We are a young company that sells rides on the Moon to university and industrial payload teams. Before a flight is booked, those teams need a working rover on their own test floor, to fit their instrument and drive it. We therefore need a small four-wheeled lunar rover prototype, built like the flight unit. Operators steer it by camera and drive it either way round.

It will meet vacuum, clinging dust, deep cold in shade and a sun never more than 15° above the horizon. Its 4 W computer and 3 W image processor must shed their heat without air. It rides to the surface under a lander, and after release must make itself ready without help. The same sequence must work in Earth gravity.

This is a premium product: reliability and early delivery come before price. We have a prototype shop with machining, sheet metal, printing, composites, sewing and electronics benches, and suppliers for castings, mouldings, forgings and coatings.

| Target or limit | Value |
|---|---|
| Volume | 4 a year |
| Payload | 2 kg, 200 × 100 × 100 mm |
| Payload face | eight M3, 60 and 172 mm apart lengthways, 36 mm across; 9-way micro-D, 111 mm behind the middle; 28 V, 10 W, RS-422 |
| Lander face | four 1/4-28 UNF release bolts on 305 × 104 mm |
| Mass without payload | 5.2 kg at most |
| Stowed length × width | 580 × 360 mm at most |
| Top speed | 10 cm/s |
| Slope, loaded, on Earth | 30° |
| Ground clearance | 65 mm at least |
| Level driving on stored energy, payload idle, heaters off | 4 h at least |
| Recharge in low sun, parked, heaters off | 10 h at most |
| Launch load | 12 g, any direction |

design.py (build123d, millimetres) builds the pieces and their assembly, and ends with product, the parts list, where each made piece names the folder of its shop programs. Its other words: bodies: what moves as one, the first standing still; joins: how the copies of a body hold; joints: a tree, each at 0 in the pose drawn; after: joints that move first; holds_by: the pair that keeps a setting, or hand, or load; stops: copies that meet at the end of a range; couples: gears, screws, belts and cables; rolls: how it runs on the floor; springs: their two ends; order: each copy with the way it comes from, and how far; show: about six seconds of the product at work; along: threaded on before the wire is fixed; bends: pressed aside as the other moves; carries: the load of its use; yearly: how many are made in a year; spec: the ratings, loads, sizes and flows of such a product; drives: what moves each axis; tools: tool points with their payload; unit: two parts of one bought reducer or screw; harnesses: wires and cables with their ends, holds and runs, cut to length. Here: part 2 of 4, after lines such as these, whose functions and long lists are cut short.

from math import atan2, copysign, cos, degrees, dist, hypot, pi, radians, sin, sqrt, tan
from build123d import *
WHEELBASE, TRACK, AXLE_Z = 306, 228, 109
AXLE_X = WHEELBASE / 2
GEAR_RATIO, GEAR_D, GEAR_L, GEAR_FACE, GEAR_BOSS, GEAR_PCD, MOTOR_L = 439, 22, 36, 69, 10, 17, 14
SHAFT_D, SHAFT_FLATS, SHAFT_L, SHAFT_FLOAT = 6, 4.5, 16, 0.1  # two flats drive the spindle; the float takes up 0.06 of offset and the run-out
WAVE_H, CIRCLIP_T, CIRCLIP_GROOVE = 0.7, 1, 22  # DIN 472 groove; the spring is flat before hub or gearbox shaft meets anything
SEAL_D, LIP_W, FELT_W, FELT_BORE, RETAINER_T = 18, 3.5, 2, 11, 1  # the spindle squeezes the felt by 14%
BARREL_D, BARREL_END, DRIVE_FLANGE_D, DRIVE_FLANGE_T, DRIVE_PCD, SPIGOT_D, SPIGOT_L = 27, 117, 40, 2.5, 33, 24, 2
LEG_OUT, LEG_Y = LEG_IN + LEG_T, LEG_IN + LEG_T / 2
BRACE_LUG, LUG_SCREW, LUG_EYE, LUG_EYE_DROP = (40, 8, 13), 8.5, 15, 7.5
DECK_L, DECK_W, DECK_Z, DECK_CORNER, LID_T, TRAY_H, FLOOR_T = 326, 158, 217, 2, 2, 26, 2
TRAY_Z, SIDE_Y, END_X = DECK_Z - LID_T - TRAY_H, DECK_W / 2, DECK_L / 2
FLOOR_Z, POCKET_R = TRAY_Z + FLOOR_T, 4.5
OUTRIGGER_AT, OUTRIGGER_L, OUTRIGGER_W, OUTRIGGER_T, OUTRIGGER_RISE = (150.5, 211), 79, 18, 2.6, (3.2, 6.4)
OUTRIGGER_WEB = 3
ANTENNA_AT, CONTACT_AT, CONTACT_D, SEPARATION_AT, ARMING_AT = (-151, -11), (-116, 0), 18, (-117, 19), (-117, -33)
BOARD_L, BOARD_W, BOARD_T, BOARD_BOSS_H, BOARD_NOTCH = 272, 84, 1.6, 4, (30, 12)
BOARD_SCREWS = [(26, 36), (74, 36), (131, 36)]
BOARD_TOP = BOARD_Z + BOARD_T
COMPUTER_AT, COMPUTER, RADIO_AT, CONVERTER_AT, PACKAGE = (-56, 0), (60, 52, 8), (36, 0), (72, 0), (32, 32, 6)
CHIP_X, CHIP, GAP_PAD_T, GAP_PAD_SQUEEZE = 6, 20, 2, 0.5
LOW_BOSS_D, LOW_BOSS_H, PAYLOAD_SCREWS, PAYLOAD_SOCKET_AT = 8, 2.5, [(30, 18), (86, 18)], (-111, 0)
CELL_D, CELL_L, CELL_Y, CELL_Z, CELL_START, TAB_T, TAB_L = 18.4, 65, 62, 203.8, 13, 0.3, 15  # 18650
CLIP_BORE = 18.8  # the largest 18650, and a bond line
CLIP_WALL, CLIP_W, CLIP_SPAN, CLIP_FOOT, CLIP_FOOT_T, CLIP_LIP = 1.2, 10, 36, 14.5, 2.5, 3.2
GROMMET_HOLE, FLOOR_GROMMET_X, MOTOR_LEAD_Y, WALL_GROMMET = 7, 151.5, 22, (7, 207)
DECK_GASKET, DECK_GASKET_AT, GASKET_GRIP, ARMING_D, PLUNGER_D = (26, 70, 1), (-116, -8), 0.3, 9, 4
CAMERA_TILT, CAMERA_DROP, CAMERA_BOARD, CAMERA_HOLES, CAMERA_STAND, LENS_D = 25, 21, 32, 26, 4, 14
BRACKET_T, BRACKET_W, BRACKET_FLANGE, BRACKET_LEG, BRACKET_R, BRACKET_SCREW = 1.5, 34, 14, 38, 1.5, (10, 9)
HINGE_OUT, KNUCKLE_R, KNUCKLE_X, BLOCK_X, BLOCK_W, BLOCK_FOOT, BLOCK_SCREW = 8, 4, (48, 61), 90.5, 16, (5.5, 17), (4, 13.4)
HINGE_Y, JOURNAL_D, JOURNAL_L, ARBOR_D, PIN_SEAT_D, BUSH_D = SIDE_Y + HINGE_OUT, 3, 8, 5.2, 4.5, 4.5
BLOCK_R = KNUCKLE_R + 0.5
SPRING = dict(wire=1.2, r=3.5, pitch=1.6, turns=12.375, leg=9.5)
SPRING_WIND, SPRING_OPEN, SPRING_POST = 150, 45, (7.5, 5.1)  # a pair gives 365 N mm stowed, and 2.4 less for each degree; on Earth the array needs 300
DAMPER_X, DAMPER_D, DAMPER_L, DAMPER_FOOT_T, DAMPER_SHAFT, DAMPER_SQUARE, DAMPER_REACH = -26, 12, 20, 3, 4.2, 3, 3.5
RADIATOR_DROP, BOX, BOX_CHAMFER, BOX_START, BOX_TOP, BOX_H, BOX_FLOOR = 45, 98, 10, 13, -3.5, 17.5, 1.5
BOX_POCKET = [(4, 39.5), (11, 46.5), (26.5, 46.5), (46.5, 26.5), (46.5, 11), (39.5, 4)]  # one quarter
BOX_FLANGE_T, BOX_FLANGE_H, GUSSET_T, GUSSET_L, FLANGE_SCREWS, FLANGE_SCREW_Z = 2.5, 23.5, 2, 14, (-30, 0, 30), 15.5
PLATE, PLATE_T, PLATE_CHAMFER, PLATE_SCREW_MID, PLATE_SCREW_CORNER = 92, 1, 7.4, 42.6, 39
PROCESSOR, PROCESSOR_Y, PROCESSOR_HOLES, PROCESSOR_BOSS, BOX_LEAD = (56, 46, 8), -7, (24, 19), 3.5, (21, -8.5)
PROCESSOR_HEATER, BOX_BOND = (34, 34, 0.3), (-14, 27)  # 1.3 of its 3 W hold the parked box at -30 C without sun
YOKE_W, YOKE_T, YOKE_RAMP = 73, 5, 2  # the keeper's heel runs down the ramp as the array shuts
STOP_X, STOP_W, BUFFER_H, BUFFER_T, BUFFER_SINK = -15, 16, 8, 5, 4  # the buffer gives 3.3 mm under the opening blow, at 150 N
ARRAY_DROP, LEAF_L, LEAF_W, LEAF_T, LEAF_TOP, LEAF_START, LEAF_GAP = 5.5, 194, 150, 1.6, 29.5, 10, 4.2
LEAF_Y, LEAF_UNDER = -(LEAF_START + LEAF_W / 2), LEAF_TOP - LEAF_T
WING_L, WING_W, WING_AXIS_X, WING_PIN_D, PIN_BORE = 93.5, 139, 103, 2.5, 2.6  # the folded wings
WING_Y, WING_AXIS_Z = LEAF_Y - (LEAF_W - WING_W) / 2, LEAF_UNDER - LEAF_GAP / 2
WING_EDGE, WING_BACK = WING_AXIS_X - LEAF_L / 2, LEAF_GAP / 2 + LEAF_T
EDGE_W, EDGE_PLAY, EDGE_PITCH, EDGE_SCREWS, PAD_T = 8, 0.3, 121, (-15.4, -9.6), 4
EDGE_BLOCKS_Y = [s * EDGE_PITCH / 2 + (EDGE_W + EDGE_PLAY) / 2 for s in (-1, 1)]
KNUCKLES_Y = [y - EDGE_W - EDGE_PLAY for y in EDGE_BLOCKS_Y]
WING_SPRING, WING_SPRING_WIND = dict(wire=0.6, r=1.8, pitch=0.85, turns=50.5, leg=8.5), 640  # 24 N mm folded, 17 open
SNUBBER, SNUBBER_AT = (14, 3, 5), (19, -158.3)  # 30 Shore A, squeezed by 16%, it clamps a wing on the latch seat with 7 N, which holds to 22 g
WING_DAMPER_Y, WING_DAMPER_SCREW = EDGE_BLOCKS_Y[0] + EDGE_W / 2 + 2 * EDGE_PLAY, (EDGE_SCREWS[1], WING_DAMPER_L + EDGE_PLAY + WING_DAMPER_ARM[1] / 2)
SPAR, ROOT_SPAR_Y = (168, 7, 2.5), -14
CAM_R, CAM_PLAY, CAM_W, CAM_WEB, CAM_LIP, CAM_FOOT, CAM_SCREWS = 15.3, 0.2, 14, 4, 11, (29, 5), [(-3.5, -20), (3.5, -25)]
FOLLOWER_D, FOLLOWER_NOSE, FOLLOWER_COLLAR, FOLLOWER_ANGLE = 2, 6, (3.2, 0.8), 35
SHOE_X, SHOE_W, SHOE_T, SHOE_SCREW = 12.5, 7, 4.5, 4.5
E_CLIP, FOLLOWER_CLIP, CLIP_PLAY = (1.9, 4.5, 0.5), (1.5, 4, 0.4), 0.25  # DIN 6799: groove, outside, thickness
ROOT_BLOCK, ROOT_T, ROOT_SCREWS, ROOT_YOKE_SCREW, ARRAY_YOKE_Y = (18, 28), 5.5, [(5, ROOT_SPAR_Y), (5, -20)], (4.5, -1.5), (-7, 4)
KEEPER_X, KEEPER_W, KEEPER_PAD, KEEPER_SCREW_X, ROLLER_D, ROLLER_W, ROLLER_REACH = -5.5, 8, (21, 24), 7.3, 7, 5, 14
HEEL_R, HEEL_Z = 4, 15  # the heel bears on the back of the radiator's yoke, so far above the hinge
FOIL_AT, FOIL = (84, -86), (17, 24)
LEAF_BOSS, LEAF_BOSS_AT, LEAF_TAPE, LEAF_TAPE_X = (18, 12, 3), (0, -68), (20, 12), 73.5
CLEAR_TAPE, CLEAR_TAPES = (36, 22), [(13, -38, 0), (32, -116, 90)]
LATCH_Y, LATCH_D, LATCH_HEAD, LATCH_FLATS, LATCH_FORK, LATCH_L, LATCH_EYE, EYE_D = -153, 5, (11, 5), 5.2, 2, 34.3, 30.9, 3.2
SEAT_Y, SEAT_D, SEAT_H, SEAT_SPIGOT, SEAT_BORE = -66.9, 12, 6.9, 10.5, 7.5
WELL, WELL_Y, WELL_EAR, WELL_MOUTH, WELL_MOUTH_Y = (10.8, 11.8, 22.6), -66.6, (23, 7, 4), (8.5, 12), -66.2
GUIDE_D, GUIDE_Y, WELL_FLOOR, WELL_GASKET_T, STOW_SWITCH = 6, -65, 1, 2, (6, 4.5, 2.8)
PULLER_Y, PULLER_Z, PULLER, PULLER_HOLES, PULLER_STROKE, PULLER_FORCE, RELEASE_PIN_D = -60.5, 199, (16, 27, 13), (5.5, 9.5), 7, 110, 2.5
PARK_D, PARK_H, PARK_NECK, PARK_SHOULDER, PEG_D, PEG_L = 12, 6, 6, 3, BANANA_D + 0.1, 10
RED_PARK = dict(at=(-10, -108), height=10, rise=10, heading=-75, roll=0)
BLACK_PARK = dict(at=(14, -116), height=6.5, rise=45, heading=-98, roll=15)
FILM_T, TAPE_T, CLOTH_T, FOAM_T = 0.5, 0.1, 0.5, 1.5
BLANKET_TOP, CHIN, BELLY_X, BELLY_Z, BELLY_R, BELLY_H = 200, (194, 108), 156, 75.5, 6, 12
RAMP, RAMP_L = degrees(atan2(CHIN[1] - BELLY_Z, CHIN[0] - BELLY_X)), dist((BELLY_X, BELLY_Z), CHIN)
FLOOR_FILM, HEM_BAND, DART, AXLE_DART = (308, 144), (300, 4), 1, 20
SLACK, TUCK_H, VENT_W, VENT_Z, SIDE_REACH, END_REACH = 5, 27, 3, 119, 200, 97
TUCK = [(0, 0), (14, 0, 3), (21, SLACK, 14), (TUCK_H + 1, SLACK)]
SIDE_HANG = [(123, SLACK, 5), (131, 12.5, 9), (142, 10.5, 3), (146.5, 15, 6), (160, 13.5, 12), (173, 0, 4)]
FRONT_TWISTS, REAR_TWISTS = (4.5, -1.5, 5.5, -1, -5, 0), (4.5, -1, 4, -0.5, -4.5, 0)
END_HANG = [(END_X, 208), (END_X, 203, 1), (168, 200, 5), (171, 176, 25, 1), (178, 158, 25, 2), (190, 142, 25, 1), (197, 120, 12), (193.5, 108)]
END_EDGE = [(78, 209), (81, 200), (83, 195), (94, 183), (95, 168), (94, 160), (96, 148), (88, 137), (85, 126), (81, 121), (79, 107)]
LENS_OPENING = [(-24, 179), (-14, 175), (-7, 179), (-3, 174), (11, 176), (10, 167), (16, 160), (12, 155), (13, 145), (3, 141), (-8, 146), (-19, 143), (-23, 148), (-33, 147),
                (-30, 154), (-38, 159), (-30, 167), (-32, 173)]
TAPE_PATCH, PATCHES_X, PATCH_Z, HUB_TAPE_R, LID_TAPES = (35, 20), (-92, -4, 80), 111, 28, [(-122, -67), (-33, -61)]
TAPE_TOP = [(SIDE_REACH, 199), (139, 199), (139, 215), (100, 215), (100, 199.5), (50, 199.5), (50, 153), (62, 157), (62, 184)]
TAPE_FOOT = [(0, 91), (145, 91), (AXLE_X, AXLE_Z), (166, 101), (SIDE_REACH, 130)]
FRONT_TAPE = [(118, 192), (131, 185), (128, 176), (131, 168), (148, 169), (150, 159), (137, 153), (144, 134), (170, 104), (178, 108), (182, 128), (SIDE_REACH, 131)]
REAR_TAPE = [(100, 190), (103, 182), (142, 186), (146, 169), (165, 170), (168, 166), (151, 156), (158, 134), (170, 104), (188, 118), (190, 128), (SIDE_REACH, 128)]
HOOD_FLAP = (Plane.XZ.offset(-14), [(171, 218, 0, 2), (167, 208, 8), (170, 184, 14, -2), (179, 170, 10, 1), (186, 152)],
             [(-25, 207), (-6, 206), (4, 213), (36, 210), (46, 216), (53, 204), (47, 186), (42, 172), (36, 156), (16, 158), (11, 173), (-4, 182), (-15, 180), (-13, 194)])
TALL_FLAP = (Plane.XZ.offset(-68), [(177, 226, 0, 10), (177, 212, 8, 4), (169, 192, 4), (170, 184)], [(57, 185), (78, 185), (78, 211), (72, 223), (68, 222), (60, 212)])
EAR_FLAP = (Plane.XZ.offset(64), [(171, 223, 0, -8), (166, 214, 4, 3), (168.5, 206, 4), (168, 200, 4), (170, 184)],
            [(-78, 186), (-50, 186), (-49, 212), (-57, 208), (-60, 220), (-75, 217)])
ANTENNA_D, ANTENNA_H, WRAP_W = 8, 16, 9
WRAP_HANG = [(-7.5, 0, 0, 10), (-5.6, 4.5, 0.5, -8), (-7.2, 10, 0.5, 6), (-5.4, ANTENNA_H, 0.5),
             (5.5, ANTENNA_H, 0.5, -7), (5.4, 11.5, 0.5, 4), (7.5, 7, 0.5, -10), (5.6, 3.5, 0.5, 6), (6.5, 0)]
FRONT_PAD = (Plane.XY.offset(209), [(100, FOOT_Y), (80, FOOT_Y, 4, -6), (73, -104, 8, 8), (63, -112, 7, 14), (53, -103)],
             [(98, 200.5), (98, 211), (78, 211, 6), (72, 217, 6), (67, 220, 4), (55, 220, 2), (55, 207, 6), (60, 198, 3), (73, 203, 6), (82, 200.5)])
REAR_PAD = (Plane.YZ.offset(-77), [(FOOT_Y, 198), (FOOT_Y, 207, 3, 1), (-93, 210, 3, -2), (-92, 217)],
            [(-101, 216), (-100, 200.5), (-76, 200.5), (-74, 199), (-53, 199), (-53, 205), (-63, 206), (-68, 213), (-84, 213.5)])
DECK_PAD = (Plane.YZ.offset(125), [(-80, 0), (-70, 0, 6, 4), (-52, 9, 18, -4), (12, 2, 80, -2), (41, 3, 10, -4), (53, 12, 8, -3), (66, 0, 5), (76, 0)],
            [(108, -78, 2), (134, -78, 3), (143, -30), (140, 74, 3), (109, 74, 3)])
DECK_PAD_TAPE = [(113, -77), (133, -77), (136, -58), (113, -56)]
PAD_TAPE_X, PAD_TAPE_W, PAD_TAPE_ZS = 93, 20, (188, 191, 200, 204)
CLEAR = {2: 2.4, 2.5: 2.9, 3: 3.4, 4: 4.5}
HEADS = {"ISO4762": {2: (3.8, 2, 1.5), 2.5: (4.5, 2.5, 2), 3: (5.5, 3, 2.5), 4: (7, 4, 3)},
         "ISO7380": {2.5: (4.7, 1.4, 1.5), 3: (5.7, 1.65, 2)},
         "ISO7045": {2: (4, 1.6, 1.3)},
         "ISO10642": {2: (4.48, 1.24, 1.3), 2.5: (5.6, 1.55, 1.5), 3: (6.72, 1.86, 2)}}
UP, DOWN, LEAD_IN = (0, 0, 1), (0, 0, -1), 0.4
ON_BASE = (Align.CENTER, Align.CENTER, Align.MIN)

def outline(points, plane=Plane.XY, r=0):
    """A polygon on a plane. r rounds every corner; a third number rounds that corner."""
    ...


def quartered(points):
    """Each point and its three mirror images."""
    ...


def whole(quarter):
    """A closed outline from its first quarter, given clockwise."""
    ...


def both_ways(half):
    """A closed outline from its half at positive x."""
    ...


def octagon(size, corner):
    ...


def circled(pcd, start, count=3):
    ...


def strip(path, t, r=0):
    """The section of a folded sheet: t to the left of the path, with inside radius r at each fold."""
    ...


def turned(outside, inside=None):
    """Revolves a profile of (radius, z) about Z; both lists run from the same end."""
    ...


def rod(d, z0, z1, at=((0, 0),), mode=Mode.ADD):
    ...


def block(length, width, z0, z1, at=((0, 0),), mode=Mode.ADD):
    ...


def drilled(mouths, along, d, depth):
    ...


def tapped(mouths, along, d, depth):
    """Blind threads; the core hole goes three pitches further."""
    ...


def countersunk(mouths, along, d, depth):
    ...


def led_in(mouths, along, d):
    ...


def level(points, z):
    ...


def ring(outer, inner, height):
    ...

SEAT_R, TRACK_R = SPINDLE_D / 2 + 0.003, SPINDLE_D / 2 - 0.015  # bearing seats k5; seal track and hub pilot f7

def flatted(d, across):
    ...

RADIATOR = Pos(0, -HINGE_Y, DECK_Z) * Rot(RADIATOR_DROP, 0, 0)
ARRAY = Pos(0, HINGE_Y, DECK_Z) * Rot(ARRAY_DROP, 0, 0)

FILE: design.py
RELIEF_D, RELIEF_AT = 4, (-1.2, -1.2)


def make_outrigger():
    """The origin is on the deck's edge; it reaches out along Y, and a lip on the lid keeps it level."""
    length, half, t, (root, tip), drop = OUTRIGGER_L, OUTRIGGER_W / 2, OUTRIGGER_T, OUTRIGGER_RISE, 11
    side = [(-6, 0), (0, 0), (0, -drop), (4, -drop), (18, root, 4), (length, tip), (length, tip + t), (18, root + t), (-6, root + t, 2)]
    with BuildPart() as arm:
        extrude(outline(side, Plane.YZ), half, both=True)
        drilled([(-half, *RELIEF_AT)], (1, 0, 0), RELIEF_D, 2 * half)  # corner relief
        extrude(outline(both_ways([(half - 1.5, OUTRIGGER_WEB, 2.5), (half - 1.5, 24)]), Plane.XY.offset(root)), -root - drop, mode=Mode.SUBTRACT)
        extrude(outline(both_ways([(half, -6), (half, length, 5)])), 20, both=True, mode=Mode.INTERSECT)
        with BuildSketch(), Locations((0, 31), (0, 49), (0, 67)):
            RectangleRounded(OUTRIGGER_W - 8, 15, 3)
        extrude(amount=20, mode=Mode.SUBTRACT)
        drilled([(0, 0, OUTRIGGER_AT[1] - DECK_Z)], (0, 1, 0), CLEAR[3], OUTRIGGER_WEB + 0.5)
    return arm.part


def make_cell_clip():
    """The cell's axis is X."""
    r, floor = CLIP_BORE / 2, FLOOR_Z - CELL_Z
    with BuildPart() as clip:
        with Locations((-CLIP_SPAN / 2, 0, 0), (CLIP_SPAN / 2, 0, 0)):
            Cylinder(r + CLIP_WALL, CLIP_W, rotation=(0, 90, 0))
        extrude(outline(both_ways([(r - 1, CLIP_LIP - 0.4), (r + 3, CLIP_LIP + 3.6), (r + 3, 2 * r)]), Plane.YZ), CLIP_SPAN, both=True, mode=Mode.SUBTRACT)
        block(CLIP_SPAN + CLIP_W, 6, floor, floor + 3)
        block(10, 9, floor, floor + 2.5, [(0, -5.5)])
        block(10, 3, floor, floor + LOW_BOSS_H + CLIP_FOOT_T, [(0, -8.5)])
        block(10, 10, floor + LOW_BOSS_H, floor + LOW_BOSS_H + CLIP_FOOT_T, [(0, 1 - CLIP_FOOT)])
        Cylinder(r, CELL_L, rotation=(0, 90, 0), mode=Mode.SUBTRACT)
        rod(CLEAR[2.5], floor, 0, [(0, -CLIP_FOOT)], Mode.SUBTRACT)
    return clip.part


def make_cell_tab():
    """Both tabs are spot-welded to the single cell. In a pair, the tips of the two middle tabs are soldered together beside the cans, with the tap wire."""
    with BuildPart() as tab:
        with BuildSketch():
            with Locations((TAB_L / 2 - 1.5, 0)):
                SlotOverall(TAB_L + 3, 6)
        extrude(amount=TAB_T)
    return tab.part


CAMERA_FACE = Pos(-CAMERA_DROP * sin(radians(CAMERA_TILT)), 0, -CAMERA_DROP * cos(radians(CAMERA_TILT))) * Rot(0, 90 + CAMERA_TILT, 0)
BRACKET_PATH = [(0, BRACKET_FLANGE), (0, 0), (-BRACKET_LEG * sin(radians(CAMERA_TILT)), -BRACKET_LEG * cos(radians(CAMERA_TILT)))]
CAMERA_SCREWS = quartered([(CAMERA_HOLES / 2, CAMERA_HOLES / 2)])


def make_camera_bracket():
    """The origin is at the fold, on the tray's end face."""
    with BuildPart() as bracket:
        extrude(outline(strip(BRACKET_PATH, BRACKET_T, BRACKET_R), Plane.XZ), BRACKET_W / 2, both=True)
        drilled([(0, s * BRACKET_SCREW[0], BRACKET_SCREW[1]) for s in (-1, 1)], (1, 0, 0), CLEAR[2.5], BRACKET_T)
        with Locations(CAMERA_FACE):
            rod(LENS_D + 2, 0, BRACKET_T, mode=Mode.SUBTRACT)
            rod(CLEAR[2], 0, BRACKET_T, CAMERA_SCREWS, Mode.SUBTRACT)
    return bracket.part


def make_main_board():
    with BuildPart() as board:
        with BuildSketch() as shape:
            Rectangle(BOARD_L, BOARD_W)
            with Locations((0, -BOARD_W / 2)):
                Rectangle(BOARD_NOTCH[0], 2 * BOARD_NOTCH[1], mode=Mode.SUBTRACT)
            fillet(shape.vertices(), 2)
        extrude(amount=BOARD_T)
        rod(2.7, 0, BOARD_T, quartered(BOARD_SCREWS), Mode.SUBTRACT)
    return board.part


# ---- Deck hinges
def make_hinge_block():
    """The hinge is the X axis; the tray's wall lies toward +Y."""
    t, drop, r = *BLOCK_FOOT, BLOCK_R
    side = [(HINGE_OUT, -drop), (HINGE_OUT, r, 1), (0, r), (0, -r), (HINGE_OUT - t, -r, 2.2), (HINGE_OUT - t, -drop)]
    with BuildPart() as piece:
        extrude(outline(side, Plane.YZ), BLOCK_W / 2, both=True)
        Cylinder(r, BLOCK_W, rotation=(0, 90, 0))
        drilled([(-BLOCK_W / 2, 0, 0)], (1, 0, 0), PIN_SEAT_D, BLOCK_W)
        drilled([(-BLOCK_W / 2, SPRING_POST[1], -SPRING_POST[0])], (1, 0, 0), 2, BLOCK_W)
        countersunk([(s * BLOCK_SCREW[0], HINGE_OUT - t, -BLOCK_SCREW[1]) for s in (-1, 1)], (0, 1, 0), 2.5, t)
    return piece.part


END_PLAY, PRESS = 0.3, 0.03  # the pin is ground so much over its H7 seat
ARBOR_L = BLOCK_X - BLOCK_W / 2 - KNUCKLE_X[1] - END_PLAY
HINGE_PIN = [(JOURNAL_D / 2 - 0.33, -JOURNAL_L), (JOURNAL_D / 2 - 0.03, 0.3 - JOURNAL_L), (JOURNAL_D / 2 - 0.03, 0), (ARBOR_D / 2, 0), (ARBOR_D / 2, ARBOR_L),
             ((PIN_SEAT_D + PRESS) / 2, ARBOR_L), ((PIN_SEAT_D + PRESS) / 2, ARBOR_L + BLOCK_W - 0.8), (PIN_SEAT_D / 2 - 0.25, ARBOR_L + BLOCK_W)]


def make_hinge_pin():
    """The spring's arbor lies between block and knuckle, so the pin can't work loose either way."""
    with BuildPart() as pin:
        turned(HINGE_PIN)
    return pin.part


def torsion_spring(wire, r, pitch, turns, leg, hand=1):
    """Coils about Z from (r, 0, 0), with a straight leg at each end."""
    with BuildPart() as spring:
        with BuildLine():
            coil = Helix(pitch, pitch * turns, r)
        with BuildSketch(Plane((r, 0, 0), x_dir=(1, 0, 0), z_dir=(0, 1, 0))):
            Circle(wire / 2)
        sweep(path=coil, is_frenet=True)
        for face in spring.faces().filter_by(GeomType.PLANE):
            extrude(face, leg)
        if hand < 0:
            mirror(about=Plane.XY, mode=Mode.REPLACE)
    return spring.part


def make_right_hand_spring():
    return torsion_spring(**SPRING)


def make_left_hand_spring():
    return torsion_spring(**SPRING, hand=-1)


def make_wing_spring():
    return torsion_spring(**WING_SPRING)


# ---- Side radiator
def knuckles(arm, post):
    """Both arms of a yoke, with the seats of their bushes and spring posts."""
    x0, x1 = KNUCKLE_X
    for s in (-1, 1):
        extrude(outline(arm, Plane.YZ.offset(s * x0)), s * (x1 - x0))
        with Locations((s * (x0 + x1) / 2, 0, 0)):
            Cylinder(KNUCKLE_R, x1 - x0, rotation=(0, 90, 0))
        drilled([(s * x1, 0, 0)], (-s, 0, 0), BUSH_D, JOURNAL_L)
        drilled([(s * x1, 0, 0)], (-s, 0, 0), BUSH_D - 0.2, JOURNAL_L + 1)
        drilled([(s * x1, *post)], (-s, 0, 0), 2, 5)
        drilled([(s * x1, *post)], (-s, 0, 0), 1.8, 6)


RADIATOR_POST = (-SPRING_POST[0], SPRING_POST[1])


def make_radiator_yoke():
    r, face, back, top = KNUCKLE_R, -BOX_START, YOKE_T - BOX_START, BOX_TOP + BOX_FLANGE_H
    x0 = KNUCKLE_X[0]
    finger = [(STOP_X + STOP_W / 2, back, 3.5), (STOP_X + STOP_W / 2, HINGE_OUT + 3), (STOP_X - STOP_W / 2, HINGE_OUT + 3), (STOP_X - STOP_W / 2, back, 3.5)]
    with BuildPart() as yoke:
        block(2 * x0, YOKE_T + r, -r, r, [(0, face + (YOKE_T + r) / 2)])
        extrude(outline(both_ways([(x0, back, 3.2), (x0, 0)])), r, both=True, mode=Mode.SUBTRACT)
        extrude(outline([(face, r), (back, r), (back, top - YOKE_RAMP), (face, top)], Plane.YZ), YOKE_W / 2, both=True)
        extrude(outline([(STOP_X - STOP_W, back), (STOP_X - STOP_W, face), (STOP_X + STOP_W, face), (STOP_X + STOP_W, back), *finger]), r)  # stop finger
        knuckles([(0, -r), (0, r), (-2, r), (-5.5, 7.6), (face, 7.6, 2), (face, -r)], RADIATOR_POST)
        drilled([(x, face, FLANGE_SCREW_Z) for x in FLANGE_SCREWS], (0, 1, 0), 2.5, YOKE_T)
    return yoke.part


PLATE_SCREWS = quartered([(PLATE_SCREW_CORNER, PLATE_SCREW_CORNER)]) + circled(2 * PLATE_SCREW_MID, 0, 4)
PROCESSOR_SCREWS = [(x, y + PROCESSOR_Y) for x, y in quartered([PROCESSOR_HOLES])]
GUSSET_SLOPE = [(BOX / 2 - BOX_FLANGE_T, BOX_FLANGE_H), (BOX / 2 - GUSSET_L, 2), (BOX / 2 - GUSSET_L, BOX_FLANGE_H)]


def make_radiator_box():
    """The origin is in the middle of its open face; the flange stands at +Y."""
    half, floor = BOX / 2, BOX_FLOOR - BOX_H
    inside, edge = 2 * half - BOX_CHAMFER - GUSSET_T * sqrt(2), half - BOX_FLANGE_T
    wall = [(half - BOX_CHAMFER, half), (half, half - BOX_CHAMFER), (half, half - GUSSET_L), (half - GUSSET_T, half - GUSSET_L),
            (half - GUSSET_T, inside - half + GUSSET_T, POCKET_R), (inside - edge, edge, POCKET_R)]
    with BuildPart() as box:
        extrude(outline(octagon(BOX, BOX_CHAMFER)), -BOX_H)
        extrude(outline(both_ways(wall)), BOX_FLANGE_H)
        extrude(outline(GUSSET_SLOPE, Plane.YZ), BOX, both=True, mode=Mode.SUBTRACT)
        extrude(outline(whole(BOX_POCKET), r=POCKET_R), floor, mode=Mode.SUBTRACT)
        rod(LOW_BOSS_D, floor, floor + PROCESSOR_BOSS, [*PROCESSOR_SCREWS, BOX_BOND])
        rod(2.5, -BOX_H, 0, [*PROCESSOR_SCREWS, BOX_BOND], Mode.SUBTRACT)
        tapped(level(PLATE_SCREWS, 0), DOWN, 2.5, 6.5)
        drilled([(x, half, FLANGE_SCREW_Z - BOX_TOP) for x in FLANGE_SCREWS], (0, -1, 0), CLEAR[2.5], BOX_FLANGE_T + 1)
        drilled([(BOX_LEAD[0], half, BOX_LEAD[1])], (0, -1, 0), GROMMET_HOLE, 4)
    return box.part


def make_radiator_plate():
    with BuildPart() as plate:
        extrude(outline(octagon(PLATE, PLATE_CHAMFER), r=POCKET_R), PLATE_T)
        rod(CLEAR[2.5], 0, PLATE_T, PLATE_SCREWS, Mode.SUBTRACT)
    return plate.part


BAND_PATH = both_ways([(BOX / 2 + 0.1, BOX / 2 - 15), (BOX / 2 + 0.1, BOX_CHAMFER - BOX / 2), (BOX / 2 - BOX_CHAMFER, -BOX / 2 - 0.1)])
BAND_H = BOX_H + 2.5


def make_box_band():
    with BuildPart() as band:
        extrude(outline(strip(BAND_PATH, FILM_T, FILM_T)), BAND_H)
    return band.part


def make_box_blanket():
    with BuildPart() as film:
        extrude(outline(octagon(BOX, BOX_CHAMFER)), FILM_T)
    return film.part


PLATE_TAPE = (28, 6)


def patch(length, width, t, r=0.5):
    with BuildPart() as piece:
        with BuildSketch():
            RectangleRounded(length, width, r)
        extrude(amount=t)
    return piece.part


def make_stop_buffer():
    return patch(STOP_W, BUFFER_H, BUFFER_T)


def make_radiator_rest():
    """The keeper presses the stowed box against its sloping face. The hinge is the X axis."""
    front, toe, step = HINGE_OUT - BLOCK_FOOT[0], HINGE_OUT - 3, BLANKET_TOP + 2 - DECK_Z
    on_box = [(y, -(BOX_START + y * cos(radians(RADIATOR_DROP))) / sin(radians(RADIATOR_DROP))) for y in (front, toe)]
    side = [(HINGE_OUT, -BUFFER_H - 1), (front, -BUFFER_H - 1), *on_box, (HINGE_OUT - FILM_T, on_box[1][1]), (HINGE_OUT - FILM_T, step - 1.4, 3.2), (HINGE_OUT, step)]
    with BuildPart() as rest:
        extrude(outline(side, Plane.YZ), STOP_W / 2, both=True)
        countersunk([(s * BLOCK_SCREW[0], front, -BLOCK_SCREW[1]) for s in (-1, 1)], (0, 1, 0), 2.5, BLOCK_FOOT[0])
    return rest.part


def make_plate_tape():
    return patch(*PLATE_TAPE, TAPE_T)


# ---- Solar array
POST_ANGLE, POST_R = degrees(atan2(SPRING_POST[1], SPRING_POST[0])), hypot(*SPRING_POST)
ARRAY_SPRING_TURN = -2 * POST_ANGLE
ARRAY_POST = circled(2 * POST_R, 270 + ARRAY_SPRING_TURN - SPRING_OPEN - POST_ANGLE - ARRAY_DROP)[0]


def make_array_yoke():
    """An arch from both knuckles up to the root block, with two tails that stop on the tray's wall."""
    r, (y0, y1), (x0, x1) = KNUCKLE_R, ARRAY_YOKE_Y, KNUCKLE_X
    arch = both_ways([(ROOT_BLOCK[0] / 2, LEAF_TOP), (x0, 11), (x0, 0)])
    tail = [(0, r), (13, r), (13, -HINGE_OUT), (9, -HINGE_OUT), (9, -r, 2.2), (0, -r)]
    with BuildPart() as yoke:
        extrude(outline(arch, Plane.XZ.offset(-y1)), y1 - y0)
        extrude(outline(both_ways([(11, 17, 8), (x0, 2.5, 3.2), (x0, -r)]), Plane.XZ), 20, both=True, mode=Mode.SUBTRACT)
        for s in (-1, 1):
            extrude(outline(tail, Plane.YZ.offset(s * x0)), s * (x1 - x0))
        knuckles([(r, 0), (r, 11), (y0, 11), (y0, r), (-r, 0)], ARRAY_POST)
        block(x1 - x0, DAMPER_SQUARE, -DAMPER_SQUARE / 2, DAMPER_SQUARE / 2, [(-x0, 0)], Mode.SUBTRACT)
        tapped([(s * ROOT_YOKE_SCREW[0], ROOT_YOKE_SCREW[1], LEAF_TOP) for s in (-1, 1)], DOWN, 2.5, 7.5)
    return yoke.part


ROOT_BOLTS = [(s * x, y) for x, y in ROOT_SCREWS for s in (-1, 1)]
KEEPER_BOLTS = [(s * KEEPER_SCREW_X, LATCH_Y) for s in (-1, 1)]
EDGE_BOLTS = [(s * (WING_AXIS_X + x), WING_Y + s * y) for s in (1, -1) for y in EDGE_BLOCKS_Y for x in EDGE_SCREWS]
KNUCKLE_BOLTS = [(x, y) for y in KNUCKLES_Y for x in EDGE_SCREWS]
WING_X = -(WING_EDGE + WING_L / 2)
WING_START = WING_Y + WING_W / 2
SHOE_HOLES = [(SHOE_X - WING_AXIS_X, s * (WING_W / 2 - SHOE_SCREW)) for s in (-1, 1)]
WING_DAMPER_HOLE = (WING_DAMPER_SCREW[0], WING_DAMPER_Y + WING_DAMPER_SCREW[1])


def make_root_block():
    with BuildPart() as piece:
        with BuildSketch(), Locations((0, ARRAY_YOKE_Y[1] - ROOT_BLOCK[1] / 2)):
            RectangleRounded(*ROOT_BLOCK, 1.5)
        extrude(amount=ROOT_T)
        countersunk(level(ROOT_BOLTS, ROOT_T), DOWN, 2, ROOT_T)
        countersunk([(s * ROOT_YOKE_SCREW[0], ROOT_YOKE_SCREW[1], ROOT_T) for s in (-1, 1)], DOWN, 2.5, ROOT_T)
    return piece.part

def make_middle_leaf():
    """The origin is above the array's hinge line."""
    with BuildPart() as leaf:
        with BuildSketch(), Locations((0, LEAF_Y)):
            RectangleRounded(LEAF_L, LEAF_W, 1)
        extrude(amount=LEAF_T)
        rod(2.2, 0, LEAF_T, ROOT_BOLTS + KEEPER_BOLTS + EDGE_BOLTS, Mode.SUBTRACT)
        rod(3.2, 0, LEAF_T, [(0, LATCH_Y)], Mode.SUBTRACT)
    return leaf.part


def spar(screw_x, middle_hole=0):
    """Bonded under a long edge of the middle leaf."""
    length, width, t = SPAR
    with BuildPart() as bar:
        with BuildSketch():
            RectangleRounded(length, width, 1)
        extrude(amount=t)
        rod(2, 0, t, both_ways([(screw_x, 0)]), Mode.SUBTRACT)
        if middle_hole:
            rod(middle_hole, 0, t, mode=Mode.SUBTRACT)
    return bar.part


def make_root_spar():
    return spar(ROOT_SCREWS[0][0])


def make_edge_spar():
    return spar(KEEPER_SCREW_X, 3.2)


def make_wing_leaf():
    """The origin is under the wing's hinge line."""
    with BuildPart() as leaf:
        with BuildSketch(), Locations((WING_X, 0)):
            RectangleRounded(WING_L, WING_W, 1)
        extrude(amount=LEAF_T)
        rod(2.2, 0, LEAF_T, [*KNUCKLE_BOLTS, *SHOE_HOLES, WING_DAMPER_HOLE], Mode.SUBTRACT)
    return leaf.part


def pin_bore():
    drilled([(0, -EDGE_W / 2, 0)], (0, 1, 0), PIN_BORE, EDGE_W)
    for s in (-1, 1):
        led_in([(0, s * EDGE_W / 2, 0)], (0, -s, 0), PIN_BORE)


def make_edge_block():
    """The wing's hinge is the Y axis. The overhang stops the opened wing."""
    r, back = KNUCKLE_R, WING_BACK
    side = [(-19, back), (-r, back), (-r, 0), (r, 0), (r, back), (8, back), (8, back + PAD_T + 2), (-6, back + PAD_T + 2), (-6, back + PAD_T), (-19, back + PAD_T)]
    with BuildPart() as piece:
        extrude(outline(side, Plane.XZ), EDGE_W / 2, both=True)
        Cylinder(r, EDGE_W, rotation=(90, 0, 0))
        pin_bore()
        drilled([(x, 0, back + PAD_T) for x in EDGE_SCREWS], DOWN, 2.2, PAD_T)
    return piece.part


def make_wing_knuckle():
    r, back = KNUCKLE_R, WING_BACK
    side = [(-19, -back), (-19, -back - PAD_T), (-2, -back - PAD_T, 3), (r, -2, 3), (r, 0), (-r, 0), (-r, -back)]
    with BuildPart() as piece:
        extrude(outline(side, Plane.XZ), EDGE_W / 2, both=True)
        Cylinder(r, EDGE_W, rotation=(90, 0, 0))
        pin_bore()
        countersunk([(x, 0, -back - PAD_T) for x in EDGE_SCREWS], UP, 2, PAD_T)
    return piece.part


FOLLOWER_AT = circled(2 * (CAM_R + CAM_PLAY) + FOLLOWER_D, 90 + FOLLOWER_ANGLE)[0]
SHOE_CORNER = (WING_START, WING_AXIS_Z - WING_BACK)
SHOE_RELIEF_D, SHOE_RELIEF_AT = 2.4, (SHOE_CORNER[0] - 0.7, SHOE_CORNER[1] + 0.7)


def make_wing_cam():
    """It stands on the lid, round the array's hinge, which is the X axis. The wings' followers ride on its head, and slip under it 3 degrees before the array is upright."""
    (length, t), lip = CAM_FOOT, sqrt(CAM_R ** 2 - CAM_LIP ** 2)
    with BuildPart() as cam:
        Cylinder(CAM_R, CAM_W, rotation=(0, 90, 0))
        block(CAM_W, 2 * lip - 0.6, CAM_LIP, 2 * CAM_R, mode=Mode.INTERSECT)
        extrude(outline([(-CAM_R, t), (0.3 - lip, CAM_LIP), (lip - 0.3, CAM_LIP), (-HINGE_OUT, 0)], Plane.YZ), CAM_WEB / 2, both=True)
        block(CAM_W, length - HINGE_OUT, 0, t, [(0, -(length + HINGE_OUT) / 2)])
        rod(2, 0, t, CAM_SCREWS, Mode.SUBTRACT)
    return cam.part


def make_wing_shoe():
    """It carries a wing's follower. Its lip lies on the wing's edge, and keeps that corner off the middle leaf's cells."""
    (edge, back), top, (y, z), r = SHOE_CORNER, LEAF_UNDER, FOLLOWER_AT, 2.3
    heel, flanks = edge - 2 * SHOE_SCREW, [(y + r * cos(radians(a)), z + r * sin(radians(a))) for a in (53, 244)]
    side = [(heel, back - SHOE_T), (heel, back), (edge, back), (edge, top), (edge + 3, top), (edge + 3, back), *flanks, (edge - 1, back - SHOE_T)]
    with BuildPart() as shoe:
        extrude(outline(side, Plane.YZ), SHOE_W / 2, both=True)
        with Locations((0, y, z)):
            Cylinder(r, SHOE_W, rotation=(0, 90, 0))
        drilled([(-SHOE_W / 2, y, z)], (1, 0, 0), FOLLOWER_D, SHOE_W)
        drilled([(-SHOE_W / 2, *SHOE_RELIEF_AT)], (1, 0, 0), SHOE_RELIEF_D, SHOE_W)
        rod(2, back - SHOE_T, back, [(0, edge - SHOE_SCREW)], Mode.SUBTRACT)
    return shoe.part


def make_wing_snubber():
    return patch(*SNUBBER)


def make_leaf_boss():
    return patch(*LEAF_BOSS, 1.5)


WING_GROOVE, ROLLER_GROOVE = EDGE_BLOCKS_Y[1] + EDGE_W / 2 + CLIP_PLAY, KEEPER_W / 2 + ROLLER_W + CLIP_PLAY
GROOVE_W, PIN_END, PIN_CHAMFER = E_CLIP[2] + 0.05, 1.7, 0.3


def clipped_pin(groove):
    """Ground rod with a groove for an E-clip so far to each side of its middle."""
    r, root, end = WING_PIN_D / 2, E_CLIP[0] / 2, groove + PIN_END
    half = [(r, groove), (root, groove), (root, groove + GROOVE_W), (r, groove + GROOVE_W), (r, end - PIN_CHAMFER), (r - PIN_CHAMFER, end)]
    with BuildPart() as pin:
        turned([(x, -z) for x, z in reversed(half)] + half)
    return pin.part


def make_wing_pin():
    return clipped_pin(WING_GROOVE)


def make_roller_pin():
    return clipped_pin(ROLLER_GROOVE)


FOLLOWER_R, FOLLOWER_GROOVE = FOLLOWER_D / 2 - 0.02, (SHOE_W + CLIP_PLAY, SHOE_W + CLIP_PLAY + FOLLOWER_CLIP[2] + 0.05)
FOLLOWER_END = FOLLOWER_GROOVE[0] + PIN_END
FOLLOWER_FRONT = [(FOLLOWER_R - PIN_CHAMFER, -FOLLOWER_NOSE), (FOLLOWER_R, PIN_CHAMFER - FOLLOWER_NOSE), (FOLLOWER_R, -FOLLOWER_COLLAR[1])]
FOLLOWER_SHANK = [(FOLLOWER_R, 0), (FOLLOWER_R, FOLLOWER_END - PIN_CHAMFER), (FOLLOWER_R - PIN_CHAMFER, FOLLOWER_END)]


def make_follower_pin():
    """It slips into the shoe, where its collar and an E-clip hold it both ways."""
    d, t = FOLLOWER_COLLAR
    with BuildPart() as pin:
        turned([*FOLLOWER_FRONT, (d / 2, -t), (d / 2, 0), *FOLLOWER_SHANK])
        rod(d, *FOLLOWER_GROOVE, mode=Mode.SUBTRACT)
        rod(FOLLOWER_CLIP[0], *FOLLOWER_GROOVE)
    return pin.part


ROLLER_AT = (ARRAY.inverse() * RADIATOR * Pos(KEEPER_X, -ROLLER_REACH, BOX_TOP + BOX_FLANGE_H + ROLLER_D / 2)).position
HEEL_AT = (ARRAY.inverse() * RADIATOR * Pos(KEEPER_X, YOKE_T - BOX_START + HEEL_R, HEEL_Z)).position


def make_keeper_arm():
    """As the array shuts, its heel leads the radiator down and holds it on its rest, and the rollers close over the flange. The origin is at the latch screw."""
    y, z, r, top = ROLLER_AT.Y - LATCH_Y, ROLLER_AT.Z - LEAF_TOP, ROLLER_D / 2 - 0.3, 8
    edge, heel_y, heel_z = LEAF_Y - LEAF_W / 2 - LATCH_Y, HEEL_AT.Y - LATCH_Y, HEEL_AT.Z - LEAF_TOP
    side = [(edge, 0), (edge, PAD_T), (y - r, top, 1), (y - r, z), (y + r, z), (y + r, 2, 2.2),
            (heel_y - HEEL_R, 2, 2.2), (heel_y - HEEL_R, heel_z), (heel_y + HEEL_R, heel_z), (heel_y + HEEL_R, 0, 3.5)]
    with BuildPart() as arm:
        block(*KEEPER_PAD, 0, PAD_T, [(0, -edge - KEEPER_PAD[1] / 2)])  # 30 MPa at the leaf's edge at 14 g
        extrude(outline(side, Plane.YZ.offset(KEEPER_X)), KEEPER_W / 2, both=True)
        with Locations((KEEPER_X, y, z)):
            Cylinder(r, KEEPER_W, rotation=(0, 90, 0))
            Cylinder(PIN_BORE / 2, KEEPER_W, rotation=(0, 90, 0), mode=Mode.SUBTRACT)
        with Locations((KEEPER_X, heel_y, heel_z)):
            Cylinder(HEEL_R, KEEPER_W, rotation=(0, 90, 0))
        countersunk([(0, 0, PAD_T)], DOWN, 3, PAD_T)
        countersunk([(x, 0, PAD_T) for x, _ in KEEPER_BOLTS], DOWN, 2, PAD_T)
    return arm.part


def make_keeper_roller():
    return ring(ROLLER_D, PIN_BORE, ROLLER_W)


LATCH_TOP, LATCH_THREAD = LATCH_FORK - SPAR[2], 7
LATCH_POST = [(LATCH_D / 2 - 0.6, -LATCH_L), (LATCH_D / 2, 0.6 - LATCH_L), (LATCH_D / 2, -LATCH_HEAD[1]), (LATCH_HEAD[0] / 2, -LATCH_HEAD[1]), (LATCH_HEAD[0] / 2, LATCH_TOP)]
EYE_WAY = Vector(0, 1, 0).rotate(Axis.X, -ARRAY_DROP)
EYE_MOUTH = Vector(0, 0, -LATCH_EYE) - EYE_WAY * (LATCH_D / 2 + 0.2)


def make_latch_post():
    """The screw draws the floor of its fork onto the edge spar, and the cheeks clock it. The reamed, PTFE-coated eye lies along the release pin."""
    with BuildPart() as post:
        turned(LATCH_POST)
        block(LATCH_FLATS, 2 * LATCH_HEAD[0], -LATCH_L, 0, mode=Mode.INTERSECT)
        tapped([(0, 0, LATCH_TOP)], DOWN, 3, LATCH_THREAD)
        block(LATCH_HEAD[0], SPAR[1] + 0.2, -SPAR[2], 0, mode=Mode.SUBTRACT)
        drilled([EYE_MOUTH], EYE_WAY, EYE_D, 2 * LATCH_D)
    return post.part


LATCH_SEAT = [(SEAT_SPIGOT / 2 - 0.35, -LID_T), (SEAT_SPIGOT / 2 - 0.05, 0.3 - LID_T), (SEAT_SPIGOT / 2 - 0.05, 0), (SEAT_D / 2, 0), (SEAT_D / 2, SEAT_H)]


def make_latch_seat():
    with BuildPart() as seat:
        turned(LATCH_SEAT)
        rod(SEAT_BORE, -LID_T, SEAT_H, mode=Mode.SUBTRACT)
    return seat.part


WELL_SCREWS, SWITCH_ROOM = both_ways([(LUG_SCREW, -LEG_Y)]), STOW_SWITCH[2] + 0.1
PIN_HOLE_AT, PIN_HOLE_D, PIN_HOLE_DEPTH = (0, WELL_Y + WELL[1] / 2, PULLER_Z - FLOOR_Z), RELEASE_PIN_D + 1, 8.5  # only the puller guides the pin


def make_latch_well():
    """It guides the post's eye onto the release pin, props the post against the keeper's moment, and keeps what falls through the seat out of the tray."""
    width, length, height = WELL
    with BuildPart() as well:
        with BuildSketch() as tower, Locations((0, WELL_Y)):
            RectangleRounded(width, length, 1)
        extrude(amount=height)
        with BuildSketch() as foot:
            add(tower.sketch)
            with Locations((0, -LEG_Y)):
                RectangleRounded(*WELL_EAR[:2], 2)
            fillet([v for v in foot.vertices() if abs(abs(v.X) - width / 2) < 0.01 and v.Y < WELL_Y + 1], 3.2)
        extrude(amount=WELL_EAR[2])
        block(2 * WELL_EAR[0], length, 0, SWITCH_ROOM, [(0, GUIDE_Y + (length - STOW_SWITCH[1]) / 2 - 0.1)], Mode.SUBTRACT)
        rod(WELL_MOUTH[0], height - WELL_MOUTH[1], height, [(0, WELL_MOUTH_Y)], Mode.SUBTRACT)
        rod(GUIDE_D, SWITCH_ROOM + WELL_FLOOR, height, [(0, GUIDE_Y)], Mode.SUBTRACT)
        rod(2.2, 0, height, [(0, GUIDE_Y)], Mode.SUBTRACT)
        rod(CLEAR[3], 0, height, WELL_SCREWS, Mode.SUBTRACT)
        drilled([PIN_HOLE_AT], (0, -1, 0), PIN_HOLE_D, PIN_HOLE_DEPTH)
        with Locations(Pos(PIN_HOLE_AT) * Rot(90, 0, 0) * Pos(0, 0, PIN_HOLE_DEPTH)):
            Cone(PIN_HOLE_D / 2, 0, 0.3 * PIN_HOLE_D, align=ON_BASE, mode=Mode.SUBTRACT)
    return well.part


def make_well_gasket():
    return ring(WELL_MOUTH[0] + 4, WELL_MOUTH[0], WELL_GASKET_T)  # the lid squeezes it by 30%


# ---- Blanket
def draped(hang, span, plane, lift=0):
    """The faces under a limp sheet. It lies, so far lifted, to the left of its hang on a plane, and spans from where to where off that plane."""
    points, radii, twists = zip(*[(Vector(u, v), r, twist) for u, v, r, twist, *_ in ((*fold, 0, 0) for fold in hang)])
    runs = [b - a for a, b in zip(points, points[1:])]
    normals = [Vector(UP).cross(run).normalized().rotate(Axis((0, 0, 0), run), twist) for run, twist in zip(runs, twists)]
    across = lambda at, way, normal: [at + way * ((z - at.Z) / way.Z) + normal * lift for z in span]
    faces, last = [], across(points[0], normals[0].cross(runs[0]), normals[0])
    for corner, r, before, after in zip(points[1:], radii[1:], normals, normals[1:]):
        line, angle = before.cross(after), before.get_angle(after)
        r = copysign(r, line.Z)
        axis = Axis(corner + (before + after) * (r / (1 + before.dot(after))), line)
        start = across(axis.position - before * r, line, before)[::-1]
        faces += [Face(Wire.make_polygon(last + start)), Face.revolve(Edge.make_line(*start), angle, axis)]
        last = [axis.position + (p - axis.position).rotate(axis, angle) for p in start[::-1]]
    faces.append(Face(Wire.make_polygon(last + across(points[-1], normals[-1].cross(runs[-1]), normals[-1])[::-1])))
    return [plane * face for face in faces]


def cut_to(faces, pattern, *without):
    """What lies of the faces within a pattern, seen square to it."""
    with BuildPart() as window:
        extrude(pattern, DECK_L, both=True)
        add(without, mode=Mode.SUBTRACT)
    return [part for face in faces for kept in [face & window.part] if kept for part in kept.faces()]


def thickened(faces, t):
    with BuildPart() as sheet:
        add(Solid.thicken(Shell(faces).clean(), t))
    return sheet.part


def loose_sheet(plane, hang, edge, seen_on, t, lift=0):
    pattern = outline(edge, seen_on)
    box = plane.to_local_coords(pattern).bounding_box()
    return thickened(cut_to(draped(hang, (1.2 * box.min.Z, 1.2 * box.max.Z), plane, lift), pattern), t)


def up_ramp(along, out):
    """A point along the belly's end ramp, out from its inner face."""
    return BELLY_X + along * cos(radians(RAMP)) - out * sin(radians(RAMP)), BELLY_Z + along * sin(radians(RAMP)) + out * cos(radians(RAMP))


def keel(height):
    """The middle, the knee and the end of a line so far above the belly's floor and ramp."""
    return (0, BELLY_Z + height), up_ramp(height * tan(radians(RAMP / 2)), height), up_ramp(2 * RAMP_L, height)


def end_faces():
    return draped(END_HANG, (-END_REACH, END_REACH), Plane.XZ)


def side_faces(sx, lift):
    """The front or rear half of a side; X and Y are the rover's X and Z. It bulges below the tray, and is tucked into the hems of floor and ramp."""
    (middle, knee, end), (hem_middle, hem_knee, _) = keel(TUCK_H), keel(BELLY_R)
    bulge = [(BELLY_Z, SLACK), *[(*fold, twist) for fold, twist in zip(SIDE_HANG, FRONT_TWISTS if sx > 0 else REAR_TWISTS)], (DECK_Z, 0)]
    dart = [knee, (AXLE_X, AXLE_Z), up_ramp(AXLE_DART, BELLY_R)]  # behind the hub
    vent = [(VENT_W / 2, DECK_Z), (VENT_W / 2, VENT_Z), (0, VENT_Z)]  # a slit that lets the air out at launch
    chin = [up_ramp(RAMP_L + FILM_T, BELLY_R), up_ramp(RAMP_L + FILM_T, 0), up_ramp(2 * RAMP_L, 0)]
    tabs = [(bulge, Pos(0, 0), [middle, knee, end, (end[0], DECK_Z), *vent]),
            (TUCK, Pos(0, BELLY_Z), [middle, hem_middle, hem_knee, knee]),
            (TUCK, Pos(BELLY_X, BELLY_Z) * Rot(0, 0, RAMP), [*dart, *chin, end])]
    faces = [face for hang, place, tab in tabs for face in cut_to(draped(hang, (-SLACK, SIDE_REACH), Plane(place * Plane.YZ.location), lift), outline(tab))]
    return faces if sx > 0 else [-face.mirror(Plane.YZ) for face in faces]


NEAR_SIDE = Plane.XZ.offset(SIDE_Y)


def on_side(pattern, halves, t, lift=0):
    """A sheet on a side, out to the seams with the end blankets."""
    beyond = [NEAR_SIDE.to_local_coords(Rot(0, 0, 90 - 90 * sx) * Solid.extrude(face, (RAMP_L, 0, 0))) for sx in halves for face in end_faces()]
    return thickened(cut_to([face for sx in halves for face in side_faces(sx, lift)], pattern, *beyond), t)


def make_side_blanket():
    with BuildSketch() as pattern:
        Polygon(*both_ways([(SIDE_REACH, BELLY_Z), (SIDE_REACH, BLANKET_TOP)]), align=None)
        with Locations(*both_ways([(AXLE_X, AXLE_Z)])):
            Circle(BARREL_D / 2 + 0.5, mode=Mode.SUBTRACT)
    return on_side(pattern.sketch, (1, -1), FILM_T)


def make_end_blanket():
    with BuildSketch(Plane.YZ) as pattern:
        Polygon(*both_ways(END_EDGE)[::-1], align=None)
        opening = Polygon(*LENS_OPENING[::-1], align=None, mode=Mode.SUBTRACT)
        with Locations((0, opening.center().Y)):
            Rectangle(DART, DECK_Z, align=(Align.CENTER, Align.MIN), mode=Mode.SUBTRACT)  # a slit under the hood flap, by which it passes the lens
    return thickened(cut_to(end_faces(), pattern.sketch), FILM_T)


BELLY_HALF = SIDE_Y + FILM_T + TAPE_T - BELLY_R
BELLY_PATH = both_ways([(CHIN[0], CHIN[1] - BELLY_Z), (BELLY_X, 0)])


def make_belly_sheet():
    """A floor and two ramps, each with a rolled-up hem on both sides and darts between them."""
    lean = BELLY_H * tan(radians(RAMP / 2))
    hem = strip([(BELLY_HALF + BELLY_R, BELLY_H), (BELLY_HALF + BELLY_R, 0), (BELLY_HALF - 1, 0)], CLOTH_T, BELLY_R)
    floor = both_ways([(BELLY_X - DART, -1), (BELLY_X - DART, 0), (BELLY_X - DART - lean, BELLY_H)])
    ramp = [(DART, -1), (RAMP_L, -1), (RAMP_L, BELLY_H), (DART + lean, BELLY_H), (DART, 0)]
    hems = []
    for side in (floor, ramp):
        with BuildPart() as pair:
            extrude(outline(hem, Plane.YZ), BELLY_X, both=True)
            extrude(outline(side, Plane.XZ), -DECK_W, mode=Mode.INTERSECT)
            mirror(about=Plane.XZ)
        hems.append(pair.part)
    with BuildPart() as sheet:
        extrude(outline(strip(BELLY_PATH, CLOTH_T, 1), Plane.XZ), BELLY_HALF, both=True)
        add(hems[0])
        with Locations(*[Rot(0, 0, a) * Pos(BELLY_X, 0, 0) * Rot(0, -RAMP, 0) for a in (0, 180)]):
            add(hems[1])
    return sheet.part


def make_floor_blanket():
    return patch(*FLOOR_FILM, FILM_T, 5)


def make_tape_patch():
    return patch(*TAPE_PATCH, TAPE_T)


def make_foil_patch():
    return patch(*FOIL, FILM_T, 4)


def make_leaf_tape():
    return patch(*LEAF_TAPE, TAPE_T)


def make_clear_tape():
    return patch(*CLEAR_TAPE, TAPE_T)


def side_tape(sx, edge):
    """It holds half a side to the tray, and binds its end and the hole round the axle."""
    with BuildSketch() as pattern:
        Polygon(*[(sx * x, z) for x, z in TAPE_TOP + edge][::sx], align=None)
        with Locations((sx * AXLE_X, AXLE_Z)):
            Circle(HUB_TAPE_R)
            Circle(BARREL_D / 2 + 0.5, mode=Mode.SUBTRACT)
        Polygon(*[(sx * x, z) for x, z in [*TAPE_FOOT, (SIDE_REACH, DECK_Z), (0, DECK_Z)]][::sx], align=None, mode=Mode.INTERSECT)
    return on_side(pattern.sketch, [sx], TAPE_T, FILM_T)


def make_front_tape():
    return side_tape(1, FRONT_TAPE)


def make_rear_tape():
    return side_tape(-1, REAR_TAPE)


def make_hood_flap():
    return loose_sheet(*HOOD_FLAP, Plane.YZ, TAPE_T, FILM_T)


def make_tall_flap():
    return loose_sheet(*TALL_FLAP, Plane.YZ, TAPE_T, FILM_T)


def make_ear_flap():
    return loose_sheet(*EAR_FLAP, Plane.YZ, TAPE_T, FILM_T)


def make_antenna_wrap():
    return loose_sheet(Plane.XZ, WRAP_HANG, both_ways([(WRAP_W / 2, 0.2), (WRAP_W / 2, 2 * ANTENNA_H)]), Plane.YZ, TAPE_T)


PAD_STAND = BLOCK_FOOT[0] + FOAM_T - FILM_T - TAPE_T
PAD_TAPE_PATH = list(zip(PAD_TAPE_ZS, (0, 0, PAD_STAND, PAD_STAND)))


def make_pad_tape():
    with BuildPart() as tape:
        extrude(outline(strip(PAD_TAPE_PATH, TAPE_T, FILM_T), Plane.YZ), PAD_TAPE_W / 2, both=True)
    return tape.part


BLOCK_TAPE_PATH = [(-BLOCK_R, -4), (-BLOCK_R, BLOCK_R), (HINGE_OUT - 1, BLOCK_R)]


def make_block_tape():
    with BuildPart() as tape:
        extrude(outline(strip(BLOCK_TAPE_PATH, TAPE_T, BLOCK_R), Plane.YZ), BLOCK_W / 2, both=True)
    return tape.part


def make_hem_band():
    return patch(*HEM_BAND, CLOTH_T)


def make_front_pad():
    return loose_sheet(*FRONT_PAD, Plane.XZ, FOAM_T)


def make_rear_pad():
    return loose_sheet(*REAR_PAD, Plane.XZ, FOAM_T)


def make_deck_pad():
    return loose_sheet(*DECK_PAD, Plane.XY, FOAM_T)


def make_deck_tape():
    return loose_sheet(*DECK_PAD[:2], DECK_PAD_TAPE, Plane.XY, TAPE_T, FOAM_T)


def peg_seat(height, rise, **_):
    """Z runs out along a park's peg from its shoulder."""
    return Pos(0, 0, height) * Rot(0, 90 - rise, 0) * Pos(0, 0, PARK_SHOULDER)


def plug_park(height, rise, **_):
    with BuildPart() as peg:
        turned([(1, -2 * PARK_SHOULDER), (PARK_NECK / 2, -2 * PARK_SHOULDER, 1.5), (PARK_NECK / 2, 0), (PEG_D / 2, 0), (PEG_D / 2, PEG_L, 1), (0.5, PEG_L)])
    with BuildPart() as park:
        turned([(PARK_D / 2, 0), (PARK_D / 2, PARK_H, 2.9), (PARK_NECK / 2 - 0.5, PARK_H), (PARK_NECK / 2 - 0.5, height)])
        with Locations(peg_seat(height, rise)):
            add(peg.part)
    return park.part


def make_level_park():
    return plug_park(**RED_PARK)


def make_steep_park():
    return plug_park(**BLACK_PARK)


# ---- Bought parts
def screw(kind, d, length):
    head, height, key = HEADS[kind][d]
    shape = {"ISO4762": [(d / 2, 0), (head / 2, 0), (head / 2, 0.9 * height), (head / 2 - 0.1 * height, height)],
             "ISO7380": [(d / 2, 0), (head / 2, 0), (head / 2, 0.2 * height), (0.38 * head, 0.65 * height), (0.22 * head, height)],
             "ISO7045": [(d / 2, 0), (head / 2, 0), (head / 2, 0.45 * height), (0.43 * head, 0.78 * height), (0.3 * head, height)],
             "ISO10642": [(d / 2, -height), (head / 2, 0)]}[kind]
    with BuildPart() as piece:
        turned([(0.38 * d, -length), (d / 2, 0.12 * d - length), *shape])
        with BuildSketch(Plane.XY.offset(shape[-1][1])):
            RegularPolygon(key / 2, 6, major_radius=False)
        extrude(amount=-0.55 * height, mode=Mode.SUBTRACT)
    return piece.part


def nut(d, flats, height):
    with BuildPart() as piece:
        with BuildSketch():
            RegularPolygon(flats / 2, 6, major_radius=False)
            Circle(d / 2, mode=Mode.SUBTRACT)
        extrude(amount=height)
    return piece.part


def spring_pin(d, length):
    with BuildPart() as pin:
        rod(d, 0, length)
        chamfer(pin.edges().filter_by(GeomType.CIRCLE), d / 10)
        rod(0.6 * d, 0, length, mode=Mode.SUBTRACT)
    return pin.part


def e_clip(groove, outside, t):
    with BuildPart() as clip:
        rod(outside, 0, t)
        rod(groove, 0, t, mode=Mode.SUBTRACT)
        block(outside, 0.85 * groove, 0, t, [(outside / 2, 0)], Mode.SUBTRACT)
    return clip.part


MOTOR_BACK, MOTOR_SOCKET = -GEAR_L - MOTOR_L, 3.5


def make_gearbox_case():
    with BuildPart() as case:
        rod(GEAR_D - 0.04, -GEAR_L, 0)
        rod(GEAR_BOSS, 0, 2)
        rod(17, 2 - GEAR_L, -6, mode=Mode.SUBTRACT)
        rod(SHAFT_D + 0.04, -GEAR_L, 2, mode=Mode.SUBTRACT)
        drilled(level(circled(GEAR_PCD, 90), 0), DOWN, 2, 4.5)
    return case.part


def make_gearbox_output():
    with BuildPart() as output:
        extrude(flatted(SHAFT_D - 0.03, SHAFT_FLATS), SHAFT_L)
        rod(SHAFT_D - 0.03, -7, 4)
        rod(16, 2.05 - GEAR_L, -6.05)
        rod(5.4, -GEAR_L, 6.3 - GEAR_L, mode=Mode.SUBTRACT)
    return output.part


def make_sun_pinion():
    return ring(5, 2, 5)


def make_motor_stator():
    with BuildPart() as stator:
        rod(GEAR_D - 0.04, -MOTOR_L, 0)
        rod(20.8, 1 - MOTOR_L, -1.5, mode=Mode.SUBTRACT)
        rod(15, -10.4, -1.5)
        rod(2.05, -11, 0, mode=Mode.SUBTRACT)
        block(12.5, 4.2, -MOTOR_L - MOTOR_SOCKET, -MOTOR_L)
    return stator.part


def make_motor_rotor():
    with BuildPart() as rotor:
        rod(20, -12, -3)
        rod(15.6, -10.5, -3, mode=Mode.SUBTRACT)
        rod(2, -11, 6)
    return rotor.part


def make_circlip():
    with BuildPart() as clip:
        rod(CIRCLIP_GROOVE, 0, CIRCLIP_T)
        rod(17.6, 0, CIRCLIP_T, mode=Mode.SUBTRACT)
        block(10, 5, 0, CIRCLIP_T, [(10, 0)], Mode.SUBTRACT)
    return clip.part


def make_lip_seal():
    r0, r1 = TRACK_R, SEAL_D / 2 + 0.045
    with BuildPart() as seal:
        turned([(r1, 0), (r1, LIP_W)], [(r0 + 0.5, 0), (r0, LIP_W - 0.6), (r0, LIP_W - 0.2), (r0 + 0.6, LIP_W - 0.2), (r0 + 1.1, 1), (r1 - 0.8, 1), (r1 - 0.8, LIP_W)])
    return seal.part


def make_cell():
    with BuildPart() as cell:
        rod(CELL_D, 0, CELL_L - 1.2)
        chamfer(cell.edges().filter_by(GeomType.CIRCLE), 0.4)
        rod(6.6, CELL_L - 1.2, CELL_L)
    return cell.part


def make_cell_heater():
    with BuildPart() as foil:
        Cylinder(CELL_D / 2 + 0.3, 22, rotation=(0, 90, 0))
        Cylinder(CELL_D / 2, 22, rotation=(0, 90, 0), mode=Mode.SUBTRACT)
        block(30, 30, -CELL_D, 3, mode=Mode.SUBTRACT)
        with Locations(Rot(-50, 0, 0)):
            block(10, 3, CELL_D / 2 + 0.1, CELL_D / 2 + 1.4)  # thermostat and thermistor
    return foil.part


def grommet(wall):
    r = GROMMET_HOLE / 2
    with BuildPart() as piece:
        turned([(r + 1.2, -1), (r + 1.2, 0), (r, 0), (r, wall), (r + 1.2, wall), (r + 1.2, wall + 1)], [(r - 1, -1), (r - 1, wall + 1)])
    return piece.part

def make_camera():
    """The origin is on the optical axis, in the face of its four posts."""
    back = -CAMERA_STAND - 1.6
    with BuildPart() as camera:
        block(CAMERA_BOARD, CAMERA_BOARD, back, -CAMERA_STAND)
        rod(4, -CAMERA_STAND, 0, CAMERA_SCREWS)
        block(17, 17, -CAMERA_STAND, -0.5)
        turned([(LENS_D / 2, -0.5), (LENS_D / 2, 9), (6, 9), (6, 14), (LENS_D / 2, 14), (LENS_D / 2, 21), (5.5, 21), (4, 19.5)])
        block(4.5, 8, back - 3, back, [(5, 0)])
        rod(2, -CAMERA_STAND - 1, 0, CAMERA_SCREWS, Mode.SUBTRACT)
    return camera.part


def make_computer():
    length, width, height = COMPUTER
    with BuildPart() as module:
        block(length, width, 0, height - 2.5)
        block(CHIP, CHIP, height - 2.5, height, [(CHIP_X, 0)])
        block(13, 8, height - 2.5, height - 1.3, [(-18, y) for y in (-16.5, -5.5, 5.5, 16.5)])
        rod(3.5, height - 2.5, height - 0.5, quartered([(length / 2 - 3, width / 2 - 3)]))
    return module.part


def covered_package():
    length, width, height = PACKAGE
    with BuildPart() as module:
        block(length, width, 0, height - 1)
        block(length - 4, width - 4, height - 1, height)
    return module.part


CONTACT_PAD, CONTACTS = 2.2, [*circled(12.8, 0, 12), *circled(6.4, 0, 6), (0, 0)]


def make_lander_contacts():
    top = DECK_Z - BOARD_TOP
    with BuildPart() as contacts:
        rod(CONTACT_D, 0, top)
        rod(CONTACT_PAD, top, top + 0.3, CONTACTS)
    return contacts.part


def make_separation_switch():
    with BuildPart() as switch:
        block(8, 8, 0, 12)
        rod(PLUNGER_D, 12, DECK_Z - BOARD_TOP + 2)
    return switch.part


ARMING_H = 13
ARMING_HEAD = DECK_Z - BOARD_TOP - ARMING_H


def make_arming_socket():
    return ring(ARMING_D, 5, ARMING_H)
